# 2U -48 V DC power system

## Who needs it and why
- Telecom operators feed -48 V equipment in small indoor cabinets from single-phase mains. An outside battery takes over when the mains fails.
- Technicians must restore a failed site without switching the loads off.

## Power
- 220 V mains. At least 4.5 kW DC down to 200 V, and reduced power down to 100 V.
- At least 3 kW with any one rectifier failed.
- Battery: 24 lead-acid cells, fused at its posts. It must carry the full load down to 1.8 V a cell, then be disconnected until mains returns.
- The battery stays connected if the controller dies or is removed.
- At least six load outputs of 25 A, each with its own breaker.
- Remote alarm for a tripped load or battery breaker, or a dead controller.

## Fit
- 19-inch rack, 2U, IEC 60297: face 482.6 mm wide and at most 88.1 mm high, holes at 465.1 x 76.2 mm for M6, body under 450 mm wide.
- Hangs by its front only. Neighbours sit directly above and below at 88.9 mm pitch and must not be touched.
- At most 400 mm behind the rack posts and 40 mm in front.
- At most 13 kg complete.
- Cables at the rear: battery 35 mm²; at least four loads 16 mm², the others 10 mm²; M6 earth lug.

## Use and environment
- Rectifiers and controller change from the front, live, by hand. Load breakers also change from the front.
- A unit put in upside down or in the wrong place must not reach live contacts.
- Room air up to 40 °C, in at the front and out at the rear.
- IP20.
- Withstands a 120 N pull on the battery cable and an 80 N push on a load breaker.

## Business
- 2,000 a year. Middle of the market: price counts, but so does reliability.
- We have sheet-metal, stamping, welding, machining, finishing, electronics and wiring shops, with outside suppliers for mouldings, castings, extrusions and components.

---

## What the brief fixes

- **Rectifiers.** Two would each need 3 kW to cover a failure, so 6 kW is bought for a 4.5 kW load. Three need only 1.5 kW each. The module I choose gives 1,740 W, so 5,220 W in all.
- **Battery current.** 5,220 W / (24 x 1.8 V) = 121 A.
- **Mains current.** I assume the modules hold full power down to 176 V: 5,220 / (0.95 efficiency x 0.99 power factor x 176) = 31.5 A.
- **Heat.** 5,220 x (1/0.95 - 1) = 275 W.
- **Hanging load.** 13 kg is 128 N. Acting 155 mm behind the posts it gives 20 N·m, so each lower rack screw is pulled with 20 / 2 / 0.0762 = 130 N.

## Fitting it all into 2U

1. **Two tiers.** The rectifier is 104 x 40.8 mm in section and 240 mm long. On edge it is taller than the case. Side by side, three bays and the controller take 414 mm of the 437.6 mm between the walls, and seven breakers at 20 mm pitch can't go into the rest. So the plug-in units go below a deck, in bays 41.6 mm high. Breakers, busbars and cable terminals go above it, where lifting the cover reaches them.

2. **A backplane lying flat.** An upright board behind the rectifiers would stand in their exhaust. A flat one, 56 mm deep, has its top at 10 mm, and its sockets reach only 18.5 mm. Mains runs on the outer layers and the DC bus on heavy inner planes, with 0.6 mm of laminate between.

3. **A floor hung from the deck.** Plug-in units and backplane weigh about 4 kg. A plain 1.2 mm strip, 310 mm wide and resting only on the side walls, would sag 5WL³/(384EI) = 4.5 mm, far more than the 0.8 mm between rack units. A thicker floor costs height and mass. Instead, the five bay partitions are welded to the floor and hook over the deck, which is screwed to the side walls and front panel.

## Changing units live

4. **Guides and sockets.** A rectifier has 0.5 mm of play each side. Its tapered tail starts it in the bay, and the socket's funnel opens 1.8 mm further on each side.

5. **Wrong insertion.** A key lanced up from each rectifier bay's floor fits a groove in the unit. An inverted unit stops 6 mm in. The controller bay is 95 mm wide, too narrow for a rectifier, and a rib in each rectifier socket stops the controller's card.

6. **Latch.** A 10 x 0.8 mm stainless leaf springs a barb 2.2 mm above the deck's underside. A thumb 62 mm from the root frees it with 6EIδ/(a²(3L-a)) = about 6 N, where a = 34 mm. The controller carries little and is changed rarely, so a captive thumb screw holds it.

## Carrying 121 A

7. **Busbars, not cable looms.** Tinned copper, 18 x 3 mm, leaves 12 x 3 = 36 mm² beside a 6 mm hole: 3.4 A/mm², under my limit of 3.5. At 2 mm thick it would be 5.0. Two of the bars are combs whose fingers plug into load terminals and breakers, which saves a bolted joint at each.

8. **A latching contactor.** One held in by its coil would drop the battery whenever the controller died. The latching type needs only a pulse to open or close. It sits with a 150 A breaker and a 200 A shunt in the battery path. The controller is fed from both bus and battery, through separate fuses.

9. **Seven load breakers.** Each is rated 32 A and snaps into the front panel. A blade in its release slots frees it, and it comes forward on slack leads. Alarm contacts in these and the battery breaker form one loop.

10. **Earthing.** A 16 mm² lead ties the 0 V comb to the rear panel, another ties the panel to the deck. Leads of 6 mm² reach base, backplane, front panel and cover.

## Air and case

11. **Straight-through air.** For a 20 K rise in 40 °C air, 275 / (1.13 x 1,005 x 20) = 12.1 l/s. Three fans are rated 9.4 l/s each in free air. The 257 rear vents, 4.5 mm across flats, give 4,500 mm², so the air leaves at 2.7 m/s. They sit below the cable terminals.

12. **Ears.** Separate 2 mm steel ears, four M4 screws each, carry the rack load. One shape serves both sides.

## Making 2,000 a year

- **Base, cover, panels, ears, tray and its blank:** punched DC01, bent except for the flat cover, powder coated with earth points masked.
- **Deck and breaker rails:** punched galvanised sheet, which needs no paint and leaves metal bare for earth studs.
- **Partitions (10,000) and latches (12,000, half of them for the blanks):** these numbers justify blanking dies. Partition corners are rounded 0.5 mm.
- **Busbars:** punched, bent where needed, tin plated.
- **Insulating film under the backplane:** die-cut polycarbonate.
- **Bought:** rectifiers and their blanks, breakers, contactor, shunt, terminals, sockets, display, fasteners.

## Putting it together

1. Press nuts, studs and standoffs into the sheet parts. Partitions are welded into the base before coating. Lay the film.
2. Build rails, contactor, breakers, shunt, feed comb and battery bar on the deck. Slide it in from the rear, lower it over the hooks, push it 4 mm forward and screw it.
3. Fit backplane, minus bar, and mains and battery leads.
4. Fit front panel and load breakers.
5. Build the rear panel with terminals and 0 V comb, then fit it and bolt the comb to the backplane. Clamp the battery lead through the hole in the panel's flange. Land the earth leads and tie the cables.
6. Fit cover, labels and ears; test bonding and insulation; slide in the plug-in units; pack the four blanks.

## Against the brief

- **4.5 kW; 3 kW with one failed:** met by rating, 5.22 and 3.48 kW.
- **Low mains:** modules are rated from 85 V. Full power at 200 V in 40 °C air is to be tested, because the C40 breaker sits in a warm case.
- **Battery to 1.8 V a cell:** bars are within my limit at 3.4 A/mm², but their heating at 121 A in the closed tier above the deck is to be tested; breaker and contactor are rated 150 A. Disconnection and return are to be tested.
- **Battery stays on without controller:** met by the latching contactor.
- **Outputs:** met, seven of 32 A.
- **Alarms:** the trip loop and the alarm wires to the rear are provided; to be tested. The controller's board is still bare in the model: its circuit has to be added, with the drive for the contactor and the relay that must signal a dead controller.
- **Rack fit:** holes and widths met, 482.6 mm and 444 mm behind the ears. Height isn't shown yet, though the nominal sum passes: an 88 mm case would be 88.1 mm over the labels before powder coating, which adds more. So the case is 87 mm high. The 1 mm comes off at the bottom, out of the tier above the deck, where the cover screws still end 2 mm above breakers and terminals. The ears are 87 mm too, centred on the rack holes so that one shape serves both sides, and reach 0.5 mm below the floor. With labels and powder that makes 87 + 0.5 + 0.1 + 0.35 = 87.95 mm. The 0.15 mm left must cover bending and cutting tolerances; I have to work these out before release, and lower the case if they need more. The coated height is to be measured.
- **Neighbours untouched:** to be tested. I estimate 0.8 mm of floor sag, which under an 88 mm case would use the whole gap. This is the tightest point of the design. The floor, 1 mm higher, leaves 0.8 + 1 - 0.8 = 1 mm. The 6.8 mm rack slots let the case drop (6.8 - 6) / 2 = 0.4 mm on M6 screws, and powder takes 0.35 mm, so 0.25 mm remains. The 130 N at each lower rack screw bends the ear, 12.5 mm out and with some 25 mm of its height at work, by FL³/(3EI) = 0.025 mm. That lowers the rear by 0.025 x 310 / 76.2 = 0.1 mm and leaves 0.15 mm, into which the case's tolerances must fit as well.
- **Depth:** met, 342.5 mm behind the posts and 35 mm in front.
- **Mass:** estimated 11 kg; to be weighed.
- **Cables:** met. 35 mm² battery, five loads at 16 mm², two at 10 mm², M6 earth bolt.
- **Live changes by hand:** met for rectifiers and controller. Load breakers come out forward with a blade; their lead slack is to be tested. Missed for the mains and battery breakers: they need the cover off and the system dead. Changing a failed one thus cuts off the loads, against the brief: does the buyer accept that, or pay for breakers that change live, which the model doesn't have?
- **Wrong insertion:** met by keys, widths and rib; an inverted controller's card passes above its socket.
- **Cooling at 40 °C:** to be tested.
- **IP20:** met with all bays filled: the largest cable entry, 13 x 9.5 mm, keeps out a 12.5 mm ball. An open bay would miss it, because the bay has no shutter and a 12.5 mm ball enters. So four blanks come in the box, one for each bay, to close it while it has no unit. Three are empty rectifier cases, 80 mm long, with a latch and a bezel without slots, so that the other units' fans can't blow warm air out at the front. The fourth is a controller tray punched without its display window, with its thumb screw. They fit and hold as the units do.
- **120 N pull, 80 N push:** to be tested on the snap-in parts.
- **Price:** not costed.

The four blanks and the controller's circuit are not yet in the model that follows; I won't release it without them.

design.py (build123d, millimetres) builds the pieces and their assembly, and ends with product, the parts list, where each made piece names the folder of its shop programs. Its other words: bodies: what moves as one, the first standing still; joins: how the copies of a body hold; joints: a tree, each at 0 in the pose drawn; after: joints that move first; holds_by: the pair that keeps a setting, or hand, or load; flexible: thin and springy; stops: copies that meet at the end of a range; cables: drawn only; order: each copy with the way it comes from, and how far; show: about six seconds of the product at work; stands: false if it is held, hung or bolted down; mounted: what a wall, door or bench holds; set: formed after fitting; comes_out: pulls right out; in_place: wound, tied or threaded where it sits; limbs: a latch, tab or flap that bends as part of its piece; yearly: how many are made in a year; spec: the ratings, loads, sizes and flows of such a product; tools: tool points with their payload. Part 1 of 2:

FILE: design.py
"""2U -48 V DC power system: three rectifier bays and a controller below, breakers above, terminals at the rear."""

import math

from build123d import *


# Case: the rear face is x = 0, the rack posts are x = DEPTH
DEPTH, WIDTH, HEIGHT = 310, 440, 87
T, THIN = 1.2, 1  # sheet of the case and of the inner pieces; each is bent at a radius of its thickness
SIDE, TOP, FRONT = WIDTH / 2, HEIGHT - T, DEPTH + T
BEND = 2 * T  # outside radius
RELIEF, RELIEF_DEPTH = 1.5, 3
TOP_FLANGE, FLOOR_FLANGE, SIDE_FLANGE = 21, 11.5, 12.4
TAB_Z = (73.5, 83)  # the side walls' rear tabs
COVER_START = 9
CORNER_Y = 212.5  # screws in the side walls' flanges
SINK_D, SINK_HOLE, COLLAR = 5, 3.3, 1.2  # small-head M3 countersink, and the height of a tapped collar
M3_HOLE, M3_SHANK, M4_SHANK, M6_SHANK = 3.2, 4.2, 5.4, 8.7  # a screw's hole, and those of clinch parts
BRIDGES, BRIDGE = [(56, 40), (126.5, 63.5), (224, 63.5)], (15, 3, 2.7)  # cable-tie bridges: x, z; length, width, height
LABELS = {"warning": (272, -96, 28, 238), "rating": (255, 117, 62, 184), "serial": (207, 168, 30, 82)}  # x, y, sizes
FILM, COAT = 0.1, 0.35  # a label, and the room for powder on both faces of a sheet at its thickest

# Ears: rack 19, 2U (IEC 60297)
RACK_WIDTH, RACK_HOLES, RACK_SLOT = 482.6, (465.1, 76.2), (9.6, 6.8)
RACK_Z = HEIGHT / 2 - 0.5  # middle of the rack unit: the case lies high in it, to leave room for the floor's sag
EAR_T, EAR_LEG, EAR_RADIUS = 2, 40, 1.2
EAR_SCREW_X, EAR_SCREW_Z, EAR_SINK_D, EAR_SINK_HOLE = (281, 300), (13, 73), 7, 4.5

# Rear panel
UPPER_Z = 63.5  # middle of terminals and breakers
VENT_AF, VENT_PITCH, VENT_COLUMNS, VENT_ROWS, VENT_START = 4.5, 5.7, 57, 5, (-200.4, 15)
EARTH = (-188.5, 64.5)
TERMINAL_H, TERMINAL_OUT, WIDE, NARROW, SMALL = 43, 32.5, 16, 13.5, 11
MAINS_Y, BATTERY_Y = -160.5, -124.5
LOAD_Y = [-99 + 25.5 * k for k in range(5)]
SMALL_Y = [43 + SMALL * k for k in range(4)]  # minus, plus, minus, plus
ENTRIES = [(4.7, 7.5, 2.5), (-4.6, 9, 4)]  # cable entries: level, height, corner radius
BATTERY_ENTRIES = [(5.7, 9.5, 2.5), (-4.8, 9.5, 4)]  # opened to take 35 mm2
MARKER, MARKER_Z, MARKER_GRIP = (2, 8, 6), 14.2, 0.04
STRIP_Y, STRIP_Z, STRIP_L = 143, (44, 69), 90
NECK_H, NECK_L, NECK_STEP, SNAP_PLAY, SNAP_BARB = 33, 20, 2.4, 0.5, 0.8  # what passes through a panel
WIRE_Z, BATTERY_Z, RETURN_Z, CLAMP_DEPTH = 74, 73, 56, 8  # levels of the inner clamps
INNER_SCREW_X, DRIVER_HOLE = NECK_L - CLAMP_DEPTH / 2, 6.5  # the battery terminal's inner clamp screw, and the way to it

# Bays
DECK_X, DECK_Z, DECK_FLANGE, DECK_PLAY = (72, 307), 42.8, 12.4, 0.3
DECK_TOP = DECK_Z + T
HANGER_Y, HANGER_W, BACKING_GAP = 82, 16, 0.4  # the deck hangs on the front panel
LIP_Y = [(-205, -94), (-70, 70), (94, 205)]  # its lips back that panel and carry the latches' barbs out of the bays
BAY_PITCH = 106
PARTITION_Y = [-207 + BAY_PITCH * k for k in range(4)] + [207]
BAY_Y = [y + BAY_PITCH / 2 for y in PARTITION_Y[:3]]
CONTROLLER_Y = sum(PARTITION_Y[3:]) / 2
TONGUE_X, TONGUE_L, TONGUE_PLAY, DIE_CORNER = (88, 183, 278), 12, 0.5, 0.5  # the partitions' tabs
HOOK_L, HOOK_H, HOOK_GAP, HOOK_PLAY = 4, 2, 0.4, 1.4  # the upper tabs' noses, by which the floor hangs on the deck
RECTIFIER, BEZEL, TAPER = (240, 104, 40.8), 10, (4, 2)  # the tail tapers, to start the unit in its bay
LANCE_X, LANCE_Y, LANCE_L, LANCE_H = 298, -44, 12, 5  # a key in each bay's floor stops a unit that is upside down
LEAF_T, LEAF_W, LEAF_RADIUS, LEAF_Y, LEAF_Z = 0.8, 10, 3.2, 41, 35  # the latch: a leaf on each rectifier
LEAF_X, LEAF_ROOT, LEAF_SCREWS, LEAF_SWING, LEAF_CORNER, RAMP_LAND = (-65, 18), -44, (-59, -50), 5, 2, 2
BARB_X, BARB_Z, BARB_PLAY, BARB_Y = (-19, -8), (40.4, 43.8), 1, LEAF_Y + LEAF_W / 2 + LEAF_RADIUS + LEAF_T / 2
FAN, FAN_Y = (28, 38, 38), -10
CARD_X, CARD_Z, CARD_T, POWER_CARD, SIGNAL_CARD = 59, 14, 1.6, 70, 47  # tip, level and sizes of the card edges
KEY_Y, KEY_W = -3.5, 2  # a rib in each bay socket keeps other cards off the mains contacts

# Backplane
PLANE_X, PLANE_Y, PLANE_Z, PLANE_T = (10, 66), (-205.5, 201.5), 8, 2
PLANE_TOP = PLANE_Z + PLANE_T
PLANE_HOLES = [(x, y) for x in (15, 54) for y in (-200, -101, 5, 111, 196)]
SOCKET_X, SOCKET_L, SOCKET_H, FUNNEL = 68, 18, 8.5, 1.8
THROAT, THROAT_LIFT = 2.6, 0.3  # the sockets' slot lies high: a unit can rise in its bay, but not sink
BUS_X, RETURN_TAP_Y, MINUS_Y, TAP = 32, 101, 125, 12
POLES = ["FEED", "BUS_A", "BUS_B", "SHUNT_P", "SHUNT_N", "BATTERY", "RTN", "CLOSE", "OPEN", "TRIP", "RTN", "PROBE", "RTN",
         "SITE_A", "SITE_B", "ALARM_1", "ALARM_2", "PE"]  # the controller's contacts: RTN is the earthed 0 V, FEED the fused -48 V bus
POLE_Y = [CONTROLLER_Y + 2.54 * (k - (len(POLES) - 1) / 2) for k in range(len(POLES))]
WIRED = slice(3, 17)  # those that go on to the harness
MAINS_BLOCK, MAINS_PITCH, HEADER = (31, -187), 10, (30, (POLE_Y[WIRED][0] + POLE_Y[WIRED][-1]) / 2)
INSULATOR_X, INSULATOR_T, INSULATOR_HOLE = (8, 68), 0.5, 4.6

# Earthing and wiring
STUD_D, STUD_L, STUD_HOLE = 5, 12, 5.5
FLANGE_STUD_X, FLANGE_STUD_Y, COMB_STUD_Y = 13, (-180, -146, 24, 186), 72
FLOOR_STUD, FRONT_STUD, COVER_STUD, DECK_STUDS = (40, -212), (298, -86), (240, 96), [(180, -175), (165, 98), (125, 30)]
EARTH_LUG, BOND_LUG = (9.5, 1.7, 23, 5.5, 3.8, 8), (12, 2, 30, 7.5, 5.5, 11)  # palm's width and thickness, length, tube, bore, barrel
LEAD_D, BATTERY_D, SIGNAL_D = 5, 10, 1.5
DECK_TIES = [(83, -140, 0), (200, 82, 0), (155, -20, 90), (110, BATTERY_Y, 0)]  # x, y, angle: one for the mains leads, three for the battery lead
FUSE_D, FUSE_L, TAG_T = 6, 28, 0.8  # a fuse on a ring tag, where a thin lead leaves the battery's copper

# Distribution
BAR_W, BAR_T, BAR_HOLE, WIDE_FINGER, FINGER = 18, 3, 6, 12, 6
WATTS, BATTERY_AMPS = 5220, 121  # full power, and what it draws from a battery that has run down to 43.2 V
POST_H = 20
BAR_Z, FOOT_TOP = DECK_TOP + POST_H, PLANE_TOP + TAP + BAR_T
FEED_X, FEED_POST_Y, SHUNT_X = 216, -50, 153
POSTS = [(FEED_X, FEED_POST_Y), (FEED_X, MINUS_Y), (SHUNT_X, MINUS_Y)]
CONTACTOR, CONTACTOR_SIZE, BLADE_Y, BLADE_T = (120, 181), (40, 52, 26), (164, 198), 5
CONTACTOR_FOOT, BLADE_ROOT, SENSE_Y, FEED_TAG = (66, 13, 3), (20, 12, BLADE_T), (138, 151), (180, BLADE_Y[1])
MCB_Y, MCB_L, MCB_NOSE, MCB_DEPTH, MCB_CLAMP, MAINS_MCB, BATTERY_MCB = 145, 80, 45, 60, 36, 35, 27
RAIL_W, RAIL_WEB, RAIL_BACK, RAIL_FOOT, RAIL_Z, CHEEK_H = 35, 27, 55, 21, (7, 38), 24  # 35 x 1 edges of IEC 60715
BREAKER_Y, BREAKER_W, BREAKER_L, BREAKER_OUT = [20 * k for k in range(-3, 4)], 16, 70, 8
TRIP_X, TRIP_Z, LOAD_TRIP_Z = -52, (68, 73), (51, 56)  # the breakers' alarm contacts
PIVOT, THROW = 4, 60  # the handles' axis below their face, and their swing

# Controller
TRAY_L, TRAY_W, TRAY_H, TRAY_FACE = 236, 94, 40.8, (-47, 59.5)
PULL_L, PULL_Z, PULL_HOLE = 20, (8, 34), 12
BOARD_L, BOARD_W = 130, 70
BOARD_HOLES = [(x, y) for x in (24, 124) for y in (-30, 30)]
DISPLAY, DISPLAY_Z, DISPLAY_PLUG = (68, 25, 12), 22, 122
LOCK_Z, LOCK_L, LOCK_TURNS, FERRULE_D, FLARE_D, FERRULE_H = 22, 5, 9, 5.6, 6.6, 4  # a captive M3 thumb screw

ON, UNDER = (Align.CENTER, Align.CENTER, Align.MIN), (Align.CENTER, Align.CENTER, Align.MAX)
CUT = Mode.SUBTRACT


def seats(way, points, along=None):
    """Places on a face that looks that way."""
    return [Plane(p, x_dir=along, z_dir=way).location for p in points]


def on_sides(half, points):
    return [seat for s in (-1, 1) for seat in seats((0, s, 0), [(x, s * half, z) for x, z in points], (1, 0, 0))]


REAR_SEATS = seats((-1, 0, 0), [(0, y, 6.5) for y in (-CORNER_Y, -15, CORNER_Y)] + [(0, y, 79) for y in (-CORNER_Y, CORNER_Y)])
COVER_REAR_SEATS = seats((0, 0, 1), [(14.5, y, HEIGHT) for y in (-198, -66, 80, 198)])
COVER_FRONT_SEATS = seats((0, 0, 1), [(298, y, HEIGHT) for y in (-198, -66, 66, 198)])
DECK_POINTS = [(172, 49), (266, 49)]
DECK_SEATS, FLANGE_SEATS = on_sides(SIDE, DECK_POINTS), on_sides(SIDE - DECK_PLAY, DECK_POINTS)
EAR_POINTS = [(x, z) for x in EAR_SCREW_X for z in EAR_SCREW_Z]
EAR_SEATS = seats((0, 1, 0), [(x - DEPTH, EAR_T, z - RACK_Z) for x, z in EAR_POINTS])
FRONT_SEATS = seats((1, 0, 0), [(FRONT, y, z) for y in (-CORNER_Y, CORNER_Y) for z in (51, 77)])
HANGER_SEATS = seats((1, 0, 0), [(FRONT, y, 51) for y in (-HANGER_Y, HANGER_Y)])
WALL_BRIDGES = on_sides(SIDE, BRIDGES)
DECK_BRIDGES = [Location((x, y, DECK_Z), (180, 0, angle)) for x, y, angle in DECK_TIES]
LANCES = [Location((LANCE_X, y + LANCE_Y + (LANCE_H + T / 2) / 2, 0), (180, 0, 0)) for y in BAY_Y]
FLOOR_EARTH, COMB_BOND = Pos(*FLOOR_STUD, T), Location((BUS_X, COMB_STUD_Y, RETURN_Z + BAR_T / 2), (0, 0, 90))
FLANGE_EARTHS = [Location((FLANGE_STUD_X, y, TOP - T), (180, 0, angle)) for y, angle in zip(FLANGE_STUD_Y, (0, 0, 0, 90))]
FRONT_EARTH, COVER_EARTH = Location((*FRONT_STUD, TOP - T), (0, 180, 0)), Location((*COVER_STUD, TOP), (0, 180, 0))
DECK_EARTHS = [Location((*stud, DECK_TOP), (0, 0, angle)) for stud, angle in zip(DECK_STUDS, (0, 180, 180))]
EARTHS = [FLOOR_EARTH, FRONT_EARTH, COVER_EARTH, *DECK_EARTHS[:2], *FLANGE_EARTHS[:2]]  # with lugs of 6 mm2
BONDS = [*FLANGE_EARTHS[2:], DECK_EARTHS[2], COMB_BOND]  # with lugs of 16 mm2
FERRULE_SEATS = seats((-1, 0, 0), [(0, CORNER_Y - CONTROLLER_Y, LOCK_Z - T)])
LOCK_SEAT = Location((DEPTH - T, CORNER_Y, LOCK_Z), (0, -90, 0))
RAIL_HOLES, CONTACTOR_HOLES = [(-13, y) for y in (-6, 6)], [(x, 0) for x in (-27, 27)]
RAILS = [Pos(FRONT - RAIL_BACK, y, DECK_TOP) for y in (-MCB_Y, MCB_Y)]
MOUNTS = [(FRONT - RAIL_BACK + x, s * MCB_Y + y, THIN) for s in (-1, 1) for x, y in RAIL_HOLES]  # studs in the deck, and the foot that each holds
MOUNTS += [(CONTACTOR[0] + x, CONTACTOR[1] + y, CONTACTOR_FOOT[2]) for x, y in CONTACTOR_HOLES]
FUSE_SEATS = [Location((SHUNT_X, y, BAR_Z + BAR_T), (0, 0, 180)) for y in SENSE_Y] + [Location((*FEED_TAG, BAR_Z + BAR_T), (0, 0, -90))]
LARGE_TERMINALS = [(MAINS_Y, WIDE), (BATTERY_Y, WIDE)] + [(y, NARROW) for y in LOAD_Y]


def block(x, y, z, mode=Mode.ADD):
    """A box between three pairs of limits."""
    with Locations((sum(x) / 2, sum(y) / 2, sum(z) / 2)):
        Box(abs(x[1] - x[0]), abs(y[1] - y[0]), abs(z[1] - z[0]), mode=mode)


def span(width, middle=0):
    return middle - width / 2, middle + width / 2


def bent(plane, points, length, t=T, radius=None):
    """Adds a bent strip whose middle line runs through the points, extruded from the plane."""
    with BuildSketch(plane, mode=Mode.PRIVATE) as section:
        with BuildLine():
            FilletPolyline(*points, radius=(radius or t) + t / 2)
        trace(line_width=t)
    extrude(section.sketch, amount=length, dir=plane.z_dir)


def countersinks(places, d=SINK_D, hole=SINK_HOLE, t=T):
    with Locations(*places):
        Cone(hole / 2, d / 2, (d - hole) / 2, align=UNDER, mode=CUT)
        Cylinder(hole / 2, t, align=UNDER, mode=CUT)


def collars(places):
    """Extruded collars, tapped M3, in the sheet that lies behind the one in which the screw is sunk."""
    with Locations(*[place * Pos(0, 0, -T) for place in places]):
        Cylinder((3 + T) / 2, T + COLLAR, align=UNDER)
        Cylinder(1.5, T + COLLAR, align=UNDER, mode=CUT)


def bridges(places):
    """Cable-tie bridges, pushed out of the back of the sheet."""
    length, width, rise = BRIDGE
    for place in places:
        for depth, mode in ((T, Mode.ADD), (0, CUT)):
            with BuildSketch(Plane(place * Location((0, 0, -depth), (-90, 0, 0))), mode=Mode.PRIVATE) as section:
                Trapezoid(length, rise, 45, align=(Align.CENTER, Align.MIN))
                if mode == CUT:
                    Rectangle(length, T, align=(Align.CENTER, Align.MAX))
            extrude(section.sketch, amount=width / 2, both=True, mode=mode)


def bores(places, d, depth):
    with Locations(*places):
        Cylinder(d / 2, depth, align=UNDER, mode=CUT)


def window(x, y, z, width, height):
    block(span(3 * T, x), span(width + SNAP_PLAY, y), span(height + SNAP_PLAY, z), CUT)


def partition_slots(z, play, shift=0):
    with Locations(*[(x + shift, y, z) for x in TONGUE_X for y in PARTITION_Y]):
        Box(TONGUE_L + 2 * TONGUE_PLAY, THIN + play, T, align=ON, mode=CUT)


# Made pieces

def make_base():
    wall, flange_end = SIDE - T / 2, SIDE - SIDE_FLANGE
    floor_half = SIDE - BEND - RELIEF
    with BuildPart() as base:
        bent(Plane.YZ.offset(T), [(-wall, TOP), (-wall, T / 2), (wall, T / 2), (wall, TOP)], DEPTH - BEND - T)
        block((DEPTH - BEND, DEPTH), span(2 * flange_end - 2 * RELIEF), (0, T))
        block((T, T + RELIEF_DEPTH), span(2 * (SIDE - BEND)), (0, T), CUT)
        bent(Plane.XZ.offset(-floor_half), [(1.5 * T, FLOOR_FLANGE), (1.5 * T, T / 2), (FLOOR_FLANGE, T / 2)], 2 * floor_half)
        block((T, T + RELIEF_DEPTH), span(WIDTH), (TAB_Z[0] - RELIEF, TOP), CUT)
        for s in (-1, 1):
            bent(Plane.XY.offset(TAB_Z[0]), [(1.5 * T, s * flange_end), (1.5 * T, s * wall), (SIDE_FLANGE, s * wall)], TAB_Z[1] - TAB_Z[0])
            x, foot = DEPTH - T / 2, BEND + RELIEF  # front flanges
            bent(Plane.XY.offset(foot), [(x, s * flange_end), (x, s * wall), (x - SIDE_FLANGE, s * wall)], TAB_Z[1] - foot)
        bridges(WALL_BRIDGES)
        collars(REAR_SEATS + FRONT_SEATS)
        bores([LOCK_SEAT], M3_SHANK, T)
        countersinks(DECK_SEATS)
        bores(on_sides(SIDE, EAR_POINTS), M4_SHANK, T)
        bores([(x, y, T) for x, y in PLANE_HOLES], M3_SHANK, T)
        bores([FLOOR_EARTH], STUD_D, T)
        partition_slots(0, TONGUE_PLAY)
        for root in (y + LANCE_Y for y in BAY_Y):  # keys, lanced up from the floor
            block(span(LANCE_L, LANCE_X), (root - T / 2, root + LANCE_H + T / 2), (0, T), CUT)
            bent(Plane.YZ.offset(LANCE_X - LANCE_L / 2), [(root - 2 * T, T / 2), (root, T / 2), (root, T + LANCE_H)], LANCE_L, T, T / 4)
    return base.part


def make_cover():
    with BuildPart() as cover:
        block((COVER_START, DEPTH), span(WIDTH), (TOP, HEIGHT))
        countersinks(COVER_REAR_SEATS + COVER_FRONT_SEATS)
        bores([COVER_EARTH], STUD_D, T)  # earth stud under the rating label
    return cover.part


def vents():
    """Staggered columns: y and z of each hole."""
    y, z = VENT_START
    step = VENT_PITCH * math.cos(math.radians(30))
    return [(y + c * step, z + (r + c % 2 / 2) * VENT_PITCH) for c in range(VENT_COLUMNS) for r in range(VENT_ROWS - c % 2)]


def make_rear_panel():
    half = SIDE - RELIEF
    with BuildPart() as panel:
        bent(Plane.XZ.offset(-half), [(T / 2, 0), (T / 2, TOP - T / 2), (TOP_FLANGE, TOP - T / 2)], 2 * half)
        block((0, T), span(WIDTH), (0, TOP - RELIEF_DEPTH))
        countersinks(REAR_SEATS)
        collars(COVER_REAR_SEATS)
        bores(seats((-1, 0, 0), [(0, *EARTH)]), M6_SHANK, T)
        bores(FLANGE_EARTHS, STUD_D, T)  # earth studs under the cover
        bores([(INNER_SCREW_X, BATTERY_Y, TOP)], DRIVER_HOLE, T)  # for the driver; the cover shuts it
        for y, width in LARGE_TERMINALS + [(y, SMALL) for y in SMALL_Y]:
            window(0, y, UPPER_Z, width - NECK_STEP, NECK_H)
        for z in STRIP_Z:
            window(0, STRIP_Y, z, STRIP_L - 4, 2.7)
        with BuildSketch(Plane.YZ.offset(-T / 2)):
            with Locations(*vents()):
                RegularPolygon(VENT_AF / 2, 6, major_radius=False)
        extrude(amount=2 * T, mode=CUT, clean=False)
    return panel.part


def make_ear():
    """Its origin lies on the side wall, in the plane of the rack posts, at the middle of the rack unit."""
    half = EAR_T / 2
    with BuildPart() as ear:
        bent(Plane.XY.offset(-HEIGHT / 2), [(-EAR_LEG, half), (half, half), (half, RACK_WIDTH / 2 - SIDE)], HEIGHT, EAR_T, EAR_RADIUS)
        countersinks(EAR_SEATS, EAR_SINK_D, EAR_SINK_HOLE, EAR_T)
        with BuildSketch(Plane.YZ):
            with Locations(*[(RACK_HOLES[0] / 2 - SIDE, z) for z in span(RACK_HOLES[1])]):
                SlotOverall(*RACK_SLOT)
        extrude(amount=EAR_T, mode=CUT)
    return ear.part


def make_front_panel():
    half, x = SIDE - RELIEF, FRONT - T / 2
    with BuildPart() as panel:
        bent(Plane.XZ.offset(-half), [(x, DECK_Z + BACKING_GAP), (x, TOP - T / 2), (FRONT - TOP_FLANGE, TOP - T / 2)], 2 * half)
        countersinks(FRONT_SEATS + HANGER_SEATS)
        collars(COVER_FRONT_SEATS)
        bores([FRONT_EARTH], STUD_D, T)
        window(x, -MCB_Y, UPPER_Z, MCB_NOSE + SNAP_PLAY, MAINS_MCB)
        window(x, MCB_Y, UPPER_Z, MCB_NOSE + SNAP_PLAY, BATTERY_MCB)
        for y in BREAKER_Y:
            window(x, y, UPPER_Z, BREAKER_W, NECK_H)
    return panel.part

def make_deck():
    x, y, z, top = DEPTH - T / 2, SIDE - 1.5 * T - DECK_PLAY, DECK_Z + T / 2, DECK_Z + DECK_FLANGE
    with BuildPart() as deck:
        bent(Plane.YZ.offset(DECK_X[0]), [(-y, top), (-y, z), (y, z), (y, top)], DECK_X[1] - DECK_X[0])
        for side in (-HANGER_Y, HANGER_Y):
            bent(Plane.XZ.offset(side - HANGER_W / 2), [(x - DECK_FLANGE, z), (x, z), (x, top)], HANGER_W)
        for lip in LIP_Y:
            block((DECK_X[1], DEPTH - BACKING_GAP), lip, (DECK_Z, DECK_TOP))
        collars(FLANGE_SEATS + HANGER_SEATS)
        bridges(DECK_BRIDGES)
        bores([(*stud[:2], DECK_TOP) for stud in POSTS + MOUNTS + DECK_STUDS], STUD_D, T)
        partition_slots(DECK_Z, HOOK_PLAY, HOOK_L)
        for bay in BAY_Y:  # latch seats
            block((DEPTH + BARB_X[0], DEPTH + BARB_X[1] + BARB_PLAY), span(3, bay + BARB_Y), (DECK_Z, DECK_TOP), CUT)
    return deck.part


def partition_outline():
    """Plain tabs below; above, hooks under which the deck slides forward."""
    chin, crown, lower, upper = DECK_TOP + HOOK_GAP, DECK_TOP + HOOK_GAP + HOOK_H, [], []
    for a, b in (span(TONGUE_L, x) for x in TONGUE_X):
        lower += [(a, T), (a, 0.1), (b, 0.1), (b, T)]
        upper += [(a + HOOK_L, DECK_Z), (a + HOOK_L, chin), (a, chin), (a, crown), (b, crown), (b, DECK_Z)]
    back, front = DECK_X[0], DEPTH - 0.5
    return [(back, T), *lower, (front, T), (front, DECK_Z), *upper[::-1], (back, DECK_Z)]


def make_partition():
    with BuildPart() as partition:
        with BuildSketch(Plane.XZ) as outline:
            Polygon(*partition_outline(), align=None)
            fillet(outline.vertices(), DIE_CORNER)
        extrude(amount=THIN / 2, both=True)
    return partition.part

def make_breaker_rail():
    """Two cheeks, folded up from the foot, back the rail against a push on its breaker."""
    half, wall, cheek_end = THIN / 2, (RAIL_WEB - THIN) / 2, -THIN - RELIEF_DEPTH
    neck = RAIL_WEB / 2 - 2 * THIN
    with BuildPart() as rail:
        bent(Plane.YZ.offset(-RAIL_FOOT), [(-wall, CHEEK_H), (-wall, half), (wall, half), (wall, CHEEK_H)], RAIL_FOOT + cheek_end, THIN)
        bent(Plane.XZ.offset(-neck), [(-half, RAIL_Z[1]), (-half, half), (-RAIL_FOOT, half)], 2 * neck, THIN)
        block((-THIN, 0), span(RAIL_W), RAIL_Z)
        for y in (-wall, wall):
            block((cheek_end, -THIN - BACKING_GAP / 2), span(THIN, y), (2.5 * THIN, CHEEK_H))
        bores([(x, y, THIN) for x, y in RAIL_HOLES], STUD_HOLE, THIN)
    return rail.part


def make_return_bar():  # the 0 V comb
    foot, drop = FOOT_TOP - BAR_T / 2, RETURN_TAP_Y - 13.5
    with BuildPart() as bar:
        bent(Plane.YZ.offset(BUS_X - BAR_W / 2), [(BATTERY_Y - BAR_W / 2, RETURN_Z), (drop, RETURN_Z), (drop, foot), (RETURN_TAP_Y + BAR_W / 2, foot)], BAR_W, BAR_T)
        for y in LOAD_Y + SMALL_Y[1::2]:
            block((NECK_L - CLAMP_DEPTH, BUS_X), span(FINGER, y), span(BAR_T, RETURN_Z))
        bores([(BUS_X, RETURN_TAP_Y, FOOT_TOP), (BUS_X, BATTERY_Y, RETURN_Z + BAR_T / 2)], BAR_HOLE, BAR_T)
        bores([COMB_BOND], STUD_D, BAR_T)
    return bar.part


def make_minus_bar():
    foot, level, rise = FOOT_TOP - BAR_T / 2, BAR_Z + 1.5 * BAR_T, BUS_X + 13.5
    with BuildPart() as bar:
        bent(Plane.XZ.offset(-MINUS_Y - BAR_W / 2), [(BUS_X - BAR_W / 2, foot), (rise, foot), (rise, level), (FEED_X + BAR_W / 2, level)], BAR_W, BAR_T)
        bores([(x, MINUS_Y, z + BAR_T / 2) for x, z in ((BUS_X, foot), (SHUNT_X, level), (FEED_X, level))], BAR_HOLE, BAR_T)
    return bar.part


def make_feed_bar():  # the -48 V comb
    with BuildPart() as bar:
        block(span(BAR_W, FEED_X), (BREAKER_Y[0] - FINGER / 2, MINUS_Y + BAR_W / 2), (0, BAR_T))
        for y in BREAKER_Y:
            block((FEED_X, FRONT - BREAKER_L + CLAMP_DEPTH), span(FINGER, y), (0, BAR_T))
        bores([(FEED_X, y, BAR_T) for y in (FEED_POST_Y, MINUS_Y)], BAR_HOLE, BAR_T)
    return bar.part


def make_battery_bar():
    x, y = FRONT - MCB_CLAMP, BLADE_Y[1]
    with BuildPart() as bar:
        block((SHUNT_X - BAR_W / 2, x + WIDE_FINGER / 2), span(BAR_W, y), (0, BAR_T))
        block(span(WIDE_FINGER, x), (MCB_Y + MCB_L / 2 - CLAMP_DEPTH, y), (0, BAR_T))
        bores([(SHUNT_X, y, BAR_T)], BAR_HOLE, BAR_T)
        bores([(*FEED_TAG, BAR_T)], 3, BAR_T)  # tapped for the controller's battery feed
    return bar.part


def make_latch():
    """The barb's ramp rides under the deck; its square edge springs up into the seat."""
    (back, front), (low, top), z = BARB_X, BARB_Z, LEAF_Z + LEAF_T / 2
    with BuildPart() as latch:
        bent(Plane.YZ.offset(back), [(LEAF_Y, z), (BARB_Y, z), (BARB_Y, top)], front - back, LEAF_T, LEAF_RADIUS)
        with BuildSketch(Plane.XZ.offset(-BARB_Y)):
            Polygon((back, low), (front - RAMP_LAND, top), (back, top), align=None)
        extrude(amount=LEAF_T, both=True, mode=CUT)
        with BuildSketch(Plane.XY.offset(LEAF_Z)):
            with Locations((sum(LEAF_X) / 2, LEAF_Y)):
                RectangleRounded(LEAF_X[1] - LEAF_X[0], LEAF_W, LEAF_CORNER)
        extrude(amount=LEAF_T)
        bores([(x, LEAF_Y, LEAF_Z + LEAF_T) for x in LEAF_SCREWS], M3_HOLE, LEAF_T)
    return latch.part


def make_backplane():
    with BuildPart() as board:
        block(PLANE_X, PLANE_Y, (0, PLANE_T))
        bores([(x, y, PLANE_T) for x, y in PLANE_HOLES], M3_HOLE, PLANE_T)
    return board.part


def make_insulator():
    with BuildPart() as film:
        block(INSULATOR_X, PLANE_Y, (0, INSULATOR_T))
        bores([(x, y, INSULATOR_T) for x, y in PLANE_HOLES], INSULATOR_HOLE, INSULATOR_T)
    return film.part


def make_controller_tray():
    """Its origin lies on the floor, in the middle of the bay's mouth."""
    half, wall = THIN / 2, (TRAY_W - THIN) / 2
    neck = TRAY_W / 2 - 2 * THIN
    with BuildPart() as tray:
        bent(Plane.YZ.offset(-TRAY_L), [(-wall, TRAY_H), (-wall, half), (wall, half), (wall, TRAY_H)], TRAY_L - RELIEF_DEPTH, THIN)
        bent(Plane.XZ.offset(-neck), [(-10, half), (half, half), (half, TRAY_H)], 2 * neck, THIN)
        block((0, THIN), TRAY_FACE, (RELIEF_DEPTH, TRAY_H))
        for y in (-wall, wall):  # the walls back the face
            block((-RELIEF_DEPTH, -BACKING_GAP), span(THIN, y), (2.5 * THIN, TRAY_H))
        block((0, THIN), (TRAY_FACE[0], RELIEF - wall), (PULL_Z[0] - RELIEF, PULL_Z[1] + RELIEF), CUT)
        block((-RELIEF_DEPTH, PULL_L), span(THIN, -wall), PULL_Z)  # one wall runs on through the face as the pull tab
        bores(seats((0, 1, 0), [(PULL_L - PULL_HOLE / 2 - 3, half - wall, sum(PULL_Z) / 2)]), PULL_HOLE, THIN)
        window(0, 0, DISPLAY_Z, *DISPLAY[:2])
        countersinks(FERRULE_SEATS, FLARE_D, FERRULE_D, THIN)
        bores([(CARD_X - DEPTH + x, y, THIN) for x, y in BOARD_HOLES], M3_SHANK, THIN)
    return tray.part


BOARD_OUTLINE = [(0, -SIGNAL_CARD / 2), (15, -SIGNAL_CARD / 2), (15, -BOARD_W / 2), (BOARD_L, -BOARD_W / 2)]
BOARD_OUTLINE += [(x, -y) for x, y in reversed(BOARD_OUTLINE)]


def make_controller_board():
    with BuildPart() as board:
        with BuildSketch():
            Polygon(*BOARD_OUTLINE, align=None)
        extrude(amount=CARD_T)
        bores([(x, y, CARD_T) for x, y in BOARD_HOLES], M3_HOLE, CARD_T)
    return board.part


# Bought units. Those that snap into a panel have its outer face at x = 0 and their neck toward +x

def snap_neck(width, height, length, panel=T):
    block((0, length), span(width), span(height))
    with BuildSketch(Plane.XZ, mode=Mode.PRIVATE) as barbs:
        Polygon((panel + COAT, 0), (panel + 6, 0), (panel + 6, height / 2), (panel + COAT, height / 2 + SNAP_BARB), align=None)
        mirror(about=Plane.XZ)
    extrude(barbs.sketch, amount=min(width / 2 - 1, 6), both=True)


def wire_entry(end, z, d):
    bores(seats((1, 0, 0), [(end, 0, z - UPPER_Z)]), d, CLAMP_DEPTH)


def finger_entry(end, z, play):
    """A sprung jaw with a funnel; it grips the faces of a busbar's finger, with play at its edges."""
    block((end - CLAMP_DEPTH - 1, end), span(FINGER + play), span(BAR_T, z - UPPER_Z), CUT)
    with BuildSketch(Plane.XZ, mode=Mode.PRIVATE) as funnel:
        with Locations((end, z - UPPER_Z)):
            Polygon((0, -BAR_T / 2 - 1), (0, BAR_T / 2 + 1), (-2, BAR_T / 2), (-2, -BAR_T / 2), align=None)
    extrude(funnel.sketch, amount=(FINGER + play) / 2, both=True, mode=CUT)


def make_terminal(width, kind):
    """Two poles: minus or live above, return or neutral below."""
    rim, ledge = 1.2, -16.5
    with BuildPart() as terminal:
        with BuildSketch(Plane.XZ):
            Rectangle(TERMINAL_OUT, TERMINAL_H, align=(Align.MAX, Align.CENTER))
            with Locations((-TERMINAL_OUT, 0.5)):
                RectangleRounded(8, 20.5, 3.5, mode=CUT)
        extrude(amount=width / 2, both=True)
        for s in (-1, 1):  # sunk side fields between rim, cheek and rib
            with BuildSketch(Plane.XZ.offset(s * width / 2)):
                with Locations((-TERMINAL_OUT / 2, 0)):
                    Rectangle(TERMINAL_OUT - 2 * rim, TERMINAL_H - 2 * rim)
                with Locations((ledge, 0.5)):
                    Rectangle(TERMINAL_OUT, 24, align=(Align.MAX, Align.CENTER), mode=CUT)
                Rectangle(TERMINAL_OUT * 2, rim, mode=CUT)
                with Locations(*[(-7.7, z) for z in span(TERMINAL_H - 3.6)]):
                    Circle(1.7, mode=CUT)
            extrude(amount=-s * 0.7, mode=CUT)
            bores(seats((0, s, 0), [(-7.7, s * width / 2, z) for z in span(TERMINAL_H - 3.6)]), 1.8, 3)
        with BuildSketch(Plane.YZ.offset(-TERMINAL_OUT)):  # cable entries
            for z, height, radius in BATTERY_ENTRIES if kind == "battery" else ENTRIES:
                with Locations((0, z)):
                    RectangleRounded(width - 3, height, radius)
        extrude(amount=22, mode=CUT)
        for z in (-MARKER_Z, MARKER_Z):
            block((-TERMINAL_OUT, -TERMINAL_OUT + MARKER[0] + 0.5), span(MARKER[1] - MARKER_GRIP), span(MARKER[2], z), CUT)
        snap_neck(width - NECK_STEP, NECK_H, NECK_L)
        if kind == "battery":  # a screw clamp, tightened through the panel's flange once the comb is bolted on
            wire_entry(NECK_L, BATTERY_Z, BATTERY_D + 0.5)
            bores([(INNER_SCREW_X, 0, NECK_H / 2)], 6, 1)
        else:
            wire_entry(NECK_L, WIRE_Z, 6)
        if kind == "mains":
            wire_entry(NECK_L, RETURN_Z, 6)
        if kind == "load":
            finger_entry(NECK_L, RETURN_Z, 2)
    return terminal.part


def make_battery_tongue():
    """The battery terminal's 0 V pole, on which the comb is bolted."""
    with BuildPart() as tongue:
        block((NECK_L - BUS_X, BAR_W / 2), span(WIDE - NECK_STEP), (-BLADE_T, 0))
        bores([(0, 0, 0)], 5, BLADE_T)
    return tongue.part


def make_marker():
    with BuildPart() as marker:
        Box(*MARKER)
    return marker.part


def make_small_terminal():
    outline = [(0, -22.5), (0, 18), (-18, 18), (-30, 12), (-30, -5), (-23, -22.5)]
    with BuildPart() as terminal:
        with BuildSketch(Plane.XZ):
            Polygon(*outline, align=None)
        extrude(amount=SMALL / 2 - 0.05, both=True)
        with BuildSketch(Plane((-27.2, 0, -12), (0, 1, 0), (-17.5, 0, -7))):  # cable entry
            SlotOverall(11, 7, rotation=90)
        extrude(amount=-12, mode=CUT)
        bores(seats((-1, 0, 2), [(-23, 0, 15.5)]), 6, 6)  # clamp screw's well
        bores(seats((0, -1, 0), [(-27, -SMALL / 2, 5), (-25.5, -SMALL / 2, -1.5)]), 2.4, 3)  # stacking holes
        snap_neck(SMALL - NECK_STEP, NECK_H, NECK_L)
        wire_entry(NECK_L, WIRE_Z, 5)
        finger_entry(NECK_L, RETURN_Z, 1.2)
    return terminal.part


def make_signal_strip():
    with BuildPart() as strip:
        block((-4, 0), span(STRIP_L), span(4.2))
        fillet(strip.edges().filter_by(Axis.Y).group_by(Axis.X)[0], 1)
        bores(seats((0, 0, -1), [(-2, 7 * k - 38.5, -2.1) for k in range(12)]), 1.6, 3)  # wire entries
        snap_neck(STRIP_L - 4, 2.7, 10)
    return strip.part


def make_handle(width):
    """It turns about z and points to +x."""
    with BuildPart() as handle:
        with BuildSketch():
            Circle(5)
            SlotCenterPoint((6, 0), (12, 0), 4)
        extrude(amount=width / 2, both=True)
    return handle.part


def handle_seat(place, width):
    """The handle's pocket: its flanks stop the handle at on and off."""
    slope = math.tan(math.radians(THROW / 2))
    with BuildSketch(Plane(place), mode=Mode.PRIVATE) as pocket:
        Circle(5.1)
        Polygon((-4, 0), (6, -10 * slope), (6, 10 * slope), align=None)
    extrude(pocket.sketch, amount=width / 2 + 0.1, both=True, mode=CUT)


def make_mcb(height):
    """A rail breaker of DIN 43880 on its side; the panel's outer face is x = 0."""
    with BuildPart() as mcb:
        block((-MCB_DEPTH, -14), span(MCB_L), span(height))
        block((-14, 2), span(MCB_NOSE), span(height))
        block((-RAIL_BACK - THIN, -RAIL_BACK), span(RAIL_W + 0.2), span(height), CUT)
        block((-MCB_DEPTH, -RAIL_BACK), span(RAIL_W - 4), span(height), CUT)
        handle_seat(Pos(2 - PIVOT, 0), height - 4)
        if height == MAINS_MCB:
            for s in (-1, 1):
                bores(seats((0, s, 0), [(-MCB_CLAMP, s * MCB_L / 2, z) for z in span(height / 2)]), 6, CLAMP_DEPTH)
        else:
            bores(seats((0, -1, 0), [(-MCB_CLAMP, -MCB_L / 2, 0)]), BATTERY_D + 0.5, CLAMP_DEPTH)
            bores(seats((0, -1, 0), [(TRIP_X, -MCB_L / 2, z - UPPER_Z) for z in TRIP_Z]), 2, CLAMP_DEPTH)
            block(span(WIDE_FINGER + 0.4, -MCB_CLAMP), (MCB_L / 2 - CLAMP_DEPTH - 1, MCB_L / 2), (BAR_Z - UPPER_Z, BAR_Z + BAR_T - UPPER_Z), CUT)
    return mcb.part


def make_load_breaker():
    with BuildPart() as breaker:
        block((-BREAKER_OUT, 0), span(BREAKER_W + 3), span(NECK_H + 4))
        chamfer(breaker.edges().filter_by(Axis.Y).group_by(Axis.X)[0], 3)
        snap_neck(BREAKER_W, NECK_H, BREAKER_L)
        handle_seat(Location((PIVOT - BREAKER_OUT, 0, 0), (90, 0, 180)), 10)
        wire_entry(BREAKER_L, WIRE_Z, 6)
        for z in LOAD_TRIP_Z:
            wire_entry(BREAKER_L, z, 2)
        finger_entry(BREAKER_L, BAR_Z + BAR_T / 2, 3)
        for z in span(NECK_H - 4):  # a blade in each slot draws the barb in, and the breaker comes out forward
            block((-BREAKER_OUT, 7), span(8), span(1.5, z), CUT)
    return breaker.part


def make_rectifier():
    """Its origin lies on the floor, in the middle of the bay's mouth. The bezel's rim stops on the floor's edge."""
    length, width, height = RECTIFIER
    tip, level = CARD_X - DEPTH, CARD_Z - T
    with BuildPart() as unit:
        block((TAPER[0] - length, 0), span(width), (0, height))
        extrude(unit.faces().sort_by(Axis.X)[0], amount=TAPER[0], taper=math.degrees(math.atan2(TAPER[1], TAPER[0])))
        block((0, BEZEL), span(width + 1), (-1, height))
        block((TAPER[0] - length, -1), span(width - 2), (1, height - 1), CUT)
        block((0, BEZEL - 1.5), (-50, 34), (1, height - 1), CUT)
        bores(seats((1, 0, 0), [(0, FAN_Y, height / 2)]), FAN[1] - 2, 1)
        block((TAPER[0] - length, -2 * FAN[0]), span(width), (0, 8))  # the converter board
        block((-2 * FAN[0], 0), span(7, LANCE_Y), (0, 8))
        block((-length, LANCE_X + LANCE_L - DEPTH - 2), span(4, LANCE_Y), (0, LANCE_H + 1), CUT)  # groove for the bay's key
        block((-length, TAPER[0] - length), span(7, LANCE_Y), (0, LANCE_H + 2), CUT)
        for middle, count, high in (((BEZEL, -8, height / 2), 14, 36), ((TAPER[0] / 2 - length, 0, 26.5), 17, 22)):  # grilles
            with Locations(Plane(middle, (0, 1, 0), (1, 0, 0))), GridLocations(5.8, 0, count, 1):
                Box(4.6, high, TAPER[0], mode=CUT)
        with BuildSketch(Plane.XZ):  # card edge
            Polygon((-length, level - CARD_T / 2), (-length, level + CARD_T / 2), (tip + 1, level + CARD_T / 2), (tip, level + 0.3), (tip, level - 0.3), (tip + 1, level - CARD_T / 2), align=None)
        extrude(amount=POWER_CARD / 2, both=True)
        block((tip, tip + 8), span(KEY_W + 1.6, KEY_Y), span(CARD_T, level), CUT)
        with BuildSketch(Plane.XZ.offset(-LEAF_Y)):  # pull handle
            with Locations((BEZEL + 11, 14)):
                RectangleRounded(28, 26, 3)
                RectangleRounded(22, 20, 2, mode=CUT)
        extrude(amount=4, both=True)
        block((LEAF_X[0] - 2, 0), (LEAF_Y - 7, width / 2), (26, height))  # the latch's trough and seat
        block((LEAF_X[0] - 1, BEZEL), (LEAF_Y - 6, width / 2 - 1), (LEAF_Z, height), CUT)
        block((LEAF_ROOT, BEZEL), (LEAF_Y - 6, width / 2 - 1), (28, height), CUT)
        bores([(x, LEAF_Y, LEAF_Z) for x in LEAF_SCREWS], 3, 7)
    return unit.part


def make_fan():
    length, size, _ = FAN
    with BuildPart() as fan:
        Box(size, size, length, align=ON)
        Cylinder(size / 2 - 1, length, align=ON, mode=CUT)
        Cylinder(8, length, align=ON)
        with PolarLocations(12.8, 5):
            with Locations(Location((0, 0, length / 2), (25, 0, 0))):
                Box(11, 1, 12)
    return fan.part


def make_socket(card):
    """A right-angle card-edge socket with a funnel; its mouth is x = 0."""
    level = CARD_Z + THROAT_LIFT - PLANE_TOP
    with BuildPart() as socket:
        block((-SOCKET_L, 0), span(card + 10), (0, SOCKET_H))
        block((CARD_X - SOCKET_X - 1, 0), span(card + 0.6), span(THROAT, level), CUT)
        for x, flare in ((-3, 0), (0, 2 * FUNNEL)):
            with BuildSketch(Plane((x, 0, level), (0, 1, 0), (1, 0, 0))):
                Rectangle(card + 0.6 + flare, THROAT + flare)
        loft(mode=CUT)
        if card == POWER_CARD:
            block((-SOCKET_L, -3), span(KEY_W, KEY_Y), (0, SOCKET_H))
    return socket.part

def make_power_tap():
    with BuildPart() as tap:
        Box(TAP, TAP, TAP, align=ON)
        bores([(0, 0, TAP)], 5, TAP - 1)
    return tap.part


def make_mains_block():
    with BuildPart() as clamps:
        Box(3 * MAINS_PITCH, 14, 18, align=ON)
        for x in (-MAINS_PITCH, 0, MAINS_PITCH):
            bores(seats((0, 1, 0), [(x, 7, 6)]), 6, CLAMP_DEPTH)
            bores([(x, 0, 18)], 6, 4)
    return clamps.part


def make_header():
    with BuildPart() as header:
        Box(9, 38, 10, align=ON)
    return header.part


def make_post():
    with BuildPart() as post:
        with BuildSketch():
            RegularPolygon(8, 6, major_radius=False)
        extrude(amount=POST_H)
        bores([(0, 0, POST_H)], 5, 10)
        bores([(0, 0, 7.5)], 5, 7.5)
    return post.part


def make_shunt():
    """Its origin lies under the bolt on the bus side."""
    (near, far), pitch = (y - MINUS_Y for y in SENSE_Y), BLADE_Y[0] - MINUS_Y
    with BuildPart() as shunt:
        block(span(BAR_W), (-BAR_W / 2, near + 3), (0, BAR_T))
        block(span(BAR_W), (near, far), span(1.3, BAR_T / 2))
        block(span(BAR_W), (far - 3, pitch + BAR_W / 2), (0, BAR_T))
        bores([(0, y, BAR_T) for y in (0, pitch)], BAR_HOLE, BAR_T)
        bores([(0, y, BAR_T) for y in (near, far)], 3, BAR_T)
    return shunt.part


def make_lead_fuse():
    with BuildPart() as fuse:
        with BuildSketch():
            SlotCenterPoint((FUSE_D / 2, 0), (0, 0), 5.5)
            Circle(M3_HOLE / 2, mode=CUT)
        extrude(amount=TAG_T)
        with Locations(*seats((1, 0, 0), [(FUSE_L, 0, FUSE_D / 2)])):
            Cylinder(FUSE_D / 2 - 0.1, FUSE_L - FUSE_D, align=UNDER)
            Cylinder(SIGNAL_D / 2, 5, align=UNDER, mode=CUT)
    return fuse.part


def make_contactor():
    with BuildPart() as case:
        Box(*CONTACTOR_SIZE, align=ON)
        fillet(case.edges().filter_by(Axis.Z), 2)
        with Locations(*[(CONTACTOR_SIZE[0] / 2, y - CONTACTOR[1], POST_H) for y in BLADE_Y]):
            Box(*BLADE_ROOT, align=UNDER, mode=CUT)
        Box(*CONTACTOR_FOOT, align=ON)
        bores([(x, y, CONTACTOR_FOOT[2]) for x, y in CONTACTOR_HOLES], STUD_HOLE, CONTACTOR_FOOT[2])
    return case.part


def make_contactor_blade():
    face = CONTACTOR[0] + CONTACTOR_SIZE[0] / 2 - SHUNT_X
    with BuildPart() as blade:
        block((face, BAR_W / 2), span(BAR_W), (-BLADE_T, 0))
        with Locations((face, 0)):
            Box(*BLADE_ROOT, align=UNDER)
        bores([(0, 0, 0)], 5, BLADE_T)
    return blade.part


def make_display():
    width, height, length = DISPLAY
    with BuildPart() as display:
        block((-2.5, 0), span(width + 5), span(height + 5))
        snap_neck(width, height, length, THIN)
        block((-2.5, -1), span(44, 10), span(18), CUT)
        with Locations(*seats((-1, 0, 0), [(-2.5, y, z) for y in (-28, -19) for z in (-5, 5)])):  # keys
            Cylinder(3, 1.2, align=ON)
    return display.part


def make_screen():
    with BuildPart() as screen:
        block((-2, -1), span(44, 10), span(18))
    return screen.part

def make_ferrule():
    with BuildPart() as ferrule:
        Cylinder(FERRULE_D / 2 + 1.5, FERRULE_H, align=ON)
        Cylinder(FERRULE_D / 2, THIN, align=UNDER)
        with Locations((0, 0, -THIN)):  # flared into the tray's countersink
            Cone(FLARE_D / 2, FERRULE_D / 2, (FLARE_D - FERRULE_D) / 2, align=ON)
        bores([(0, 0, FERRULE_H)], 3.8, FERRULE_H + THIN)
    return ferrule.part


def make_lock_knob():
    """A fluted thumb screw with a cone point; undone, it stands out on the ferrule's spring."""
    with BuildPart() as knob:
        with Locations((0, 0, FERRULE_H)):
            Cylinder(5, 9, align=ON)
            chamfer(knob.edges().sort_by(Axis.Z)[-1], 1)
            with PolarLocations(5.4, 10):
                Cylinder(1, 9, align=ON, mode=CUT)
            Cylinder(1.5, FERRULE_H + LOCK_L, align=UNDER)
        chamfer(knob.edges().sort_by(Axis.Z)[0], 0.8)
    return knob.part


def make_sunk_screw(d, head, length):
    with BuildPart() as screw:
        Cone(d / 2, head / 2, (head - d) / 2, align=UNDER)
        Cylinder(d / 2, length, align=UNDER)
        with PolarLocations(0, 2, angular_range=180):
            Box(0.6 * head, 0.2 * d, 0.4 * d, align=UNDER, mode=CUT)
    return screw.part


def make_pan_screw(d, head, height, length, washer, washer_t):
    """With its captive spring washer pressed flat; the origin lies under the washer."""
    with BuildPart() as screw:
        with Locations((0, 0, washer_t)):
            Cylinder(head / 2, height, align=ON)
            fillet(screw.edges().sort_by(Axis.Z)[-1], height / 2)
            Cylinder(washer / 2, washer_t, align=UNDER)
            Cylinder(d / 2, length, align=UNDER)
        with Locations((0, 0, washer_t + height)), PolarLocations(0, 2, angular_range=180):
            Box(0.5 * head, 0.2 * d, height / 2, align=UNDER, mode=CUT)
    return screw.part


def make_hexagon(flats, height, d, shank=0, washer=0):
    """A bolt if it has a shank, else a nut with its captive washer."""
    with BuildPart() as part:
        with BuildSketch():
            RegularPolygon(flats / 2, 6, major_radius=False)
        extrude(amount=height)
        Cone(flats / 2 + height * 3**0.5, flats / 2, height, align=ON, mode=Mode.INTERSECT)
        if shank:
            Cylinder(d / 2, shank, align=UNDER)
        else:
            Cylinder(washer / 2, 1, align=ON)
            bores([(0, 0, height)], d, height)
    return part.part


def make_sleeve(outside, bore, height, shank=0):
    """A washer, standoff or stud; with a shank, a clinch nut."""
    with BuildPart() as sleeve:
        Cylinder(outside / 2, height, align=ON)
        if shank:
            Cylinder(shank / 2, 0.9, align=UNDER)
        if bore:
            bores([(0, 0, height)], bore, height + 1)
    return sleeve.part


def make_spring_washer():
    """DIN 127 B, pressed flat."""
    with BuildPart() as washer:
        add(make_sleeve(11.8, 6.1, 1.6))
        with Locations(Location((0, -4.5, 0.8), (0, 20, 0))):
            Box(0.6, 4, 3, mode=CUT)
    return washer.part


def make_lug(palm, t, length, tube, bore, barrel):
    end = length - palm / 2
    with BuildPart() as lug:
        with BuildSketch():
            Circle(palm / 2)
            with Locations((palm / 4, 0)):
                Rectangle(palm / 2 + 0.2, palm)
            Circle((STUD_D + 0.3) / 2, mode=CUT)
        extrude(amount=t)
        for x, width, height, radius in ((palm / 2, palm, t, 0.2 * t), (end - barrel, tube, tube, tube / 2 - 0.02)):  # the palm opens into the tube
            with BuildSketch(Plane.YZ.offset(x)):
                RectangleRounded(width, height, radius, align=(Align.CENTER, Align.MIN))
        loft()
        with Locations(*seats((1, 0, 0), [(end, 0, tube / 2)])):
            Cylinder(tube / 2, barrel, align=UNDER)
            Cylinder(bore / 2, barrel, align=UNDER, mode=CUT)
        with Locations((end - barrel + 1.3, 0, tube)):  # sight hole
            Cylinder(0.8, tube, mode=CUT)
    return lug.part


def make_cable_tie(d, count, radius):
    """Drawn round a bridge and its leads; its origin is the bridge's seat."""
    rise, height = BRIDGE[2], T + d
    with BuildPart() as tie:
        with BuildSketch(Plane.YZ):
            with Locations((0, -rise - height / 2)):
                RectangleRounded(count * d + 2, height + 2, radius + 1)
                RectangleRounded(count * d, height, radius, mode=CUT)
        extrude(amount=1.25, both=True)
        block(span(4.7), span(5), (-rise - height, -rise - height - 3.6))
    return tie.part


def make_label(name):
    with BuildPart() as label:
        Box(*LABELS[name][2:], FILM, align=ON)
    return label.part


if __name__ == "__main__":
    case_screw, board_screw = make_sunk_screw(3, SINK_D, 5), make_pan_screw(3, 5.6, 2.4, 6, 5.5, 0.7)
    bar_screw, long_bar_screw = (make_pan_screw(5, 9.5, 3.7, length, 11, 1.2) for length in (12, 16))
    earth_stud, earth_nut, fuse = make_sleeve(STUD_D, 0, STUD_L), make_hexagon(8, 5, STUD_D, washer=9.4), make_lead_fuse()
    earth_lug, bond_lug = make_lug(*EARTH_LUG), make_lug(*BOND_LUG)
    cable_tie, battery_tie = make_cable_tie(LEAD_D, 2, 2.5), make_cable_tie(BATTERY_D, 1, 3.5)
    ear, ear_screw, ear_nut = make_ear(), make_sunk_screw(4, EAR_SINK_D, 6), make_sleeve(7.9, 4, 2, M4_SHANK)
    partition, rail, post, tap, blade = make_partition(), make_breaker_rail(), make_post(), make_power_tap(), make_contactor_blade()
    load_terminal, small_terminal, marker, strip = make_terminal(NARROW, "load"), make_small_terminal(), make_marker(), make_signal_strip()
    rectifier, latch, fan, socket = make_rectifier(), make_latch(), make_fan(), make_socket(POWER_CARD)
    breaker, breaker_handle = make_load_breaker(), make_handle(10)
    standoff, tall_standoff, stud = make_sleeve(M3_SHANK, 3, PLANE_Z), make_sleeve(M3_SHANK, 3, 12), make_sleeve(STUD_D, 0, 8)
    earth = Location((0, *EARTH), (0, -90, 0))
    bays = [Pos(DEPTH, y, T) for y in BAY_Y]
    card = Pos(CARD_X, CONTROLLER_Y, CARD_Z - CARD_T / 2)
    display = Location((DEPTH + THIN, CONTROLLER_Y, T + DISPLAY_Z), (0, 0, 180))
    lock = Location((DEPTH + THIN, CORNER_Y, LOCK_Z), (0, 90, 0))
    marker_x = 0.5 + MARKER[0] / 2 - TERMINAL_OUT
    bar_joints = [(BUS_X, y, FOOT_TOP) for y in (RETURN_TAP_Y, MINUS_Y)] + [(*POSTS[0], BAR_Z + BAR_T)] + [(SHUNT_X, y, BAR_Z + BAR_T) for y in BLADE_Y]
    bar_joints += [(BUS_X, BATTERY_Y, RETURN_Z + BAR_T / 2)]
    assembly = Compound(children=[
        Location() * make_base(),  # Base-1
        Location() * make_cover(),  # Cover-1
        Location() * make_rear_panel(),  # Rear panel-1
        Location() * make_front_panel(),  # Front panel-1
        Location() * make_deck(),  # Deck-1
        *[Location((DEPTH, s * SIDE, RACK_Z), (90 - 90 * s, 0, 0)) * ear for s in (-1, 1)],  # Ear
        *[Pos(0, y) * partition for y in PARTITION_Y],  # Partition
        *[seat * case_screw for seat in REAR_SEATS],  # Rear screw
        *[seat * case_screw for seat in COVER_REAR_SEATS + COVER_FRONT_SEATS],  # Cover screw
        *[seat * case_screw for seat in FRONT_SEATS + HANGER_SEATS],  # Front screw
        *[seat * case_screw for seat in DECK_SEATS],  # Side screw
        *[seat * ear_screw for seat in on_sides(SIDE + EAR_T, EAR_POINTS)],  # Ear screw
        *[seat * Rot(180, 0, 0) * ear_nut for seat in on_sides(SIDE - T, EAR_POINTS)],  # Ear nut
        Pos(*LABELS["warning"][:2], HEIGHT) * make_label("warning"),  # Warning label-1
        Pos(*LABELS["rating"][:2], HEIGHT) * make_label("rating"),  # Rating label-1
        Pos(*LABELS["serial"][:2], HEIGHT) * make_label("serial"),  # Serial label-1
        earth * Location((0, 0, -T), (180, 0, 0)) * make_sleeve(11, 6, 4, M6_SHANK),  # Earth clinch nut-1
        earth * make_sleeve(14, 6.4, 1.6),  # Earth washer-1
        earth * Pos(0, 0, 1.6) * make_spring_washer(),  # Spring washer-1
        earth * Pos(0, 0, 3.2) * make_hexagon(10, 4, 6, 12),  # Earth bolt-1
        Pos(0, MAINS_Y, UPPER_Z) * make_terminal(WIDE, "mains"),  # Mains terminal-1
        Pos(0, BATTERY_Y, UPPER_Z) * make_terminal(WIDE, "battery"),  # Battery terminal-1
        Pos(BUS_X, BATTERY_Y, RETURN_Z - BAR_T / 2) * make_battery_tongue(),  # Battery tongue-1
        *[Pos(0, y, UPPER_Z) * load_terminal for y in LOAD_Y],  # Load terminal
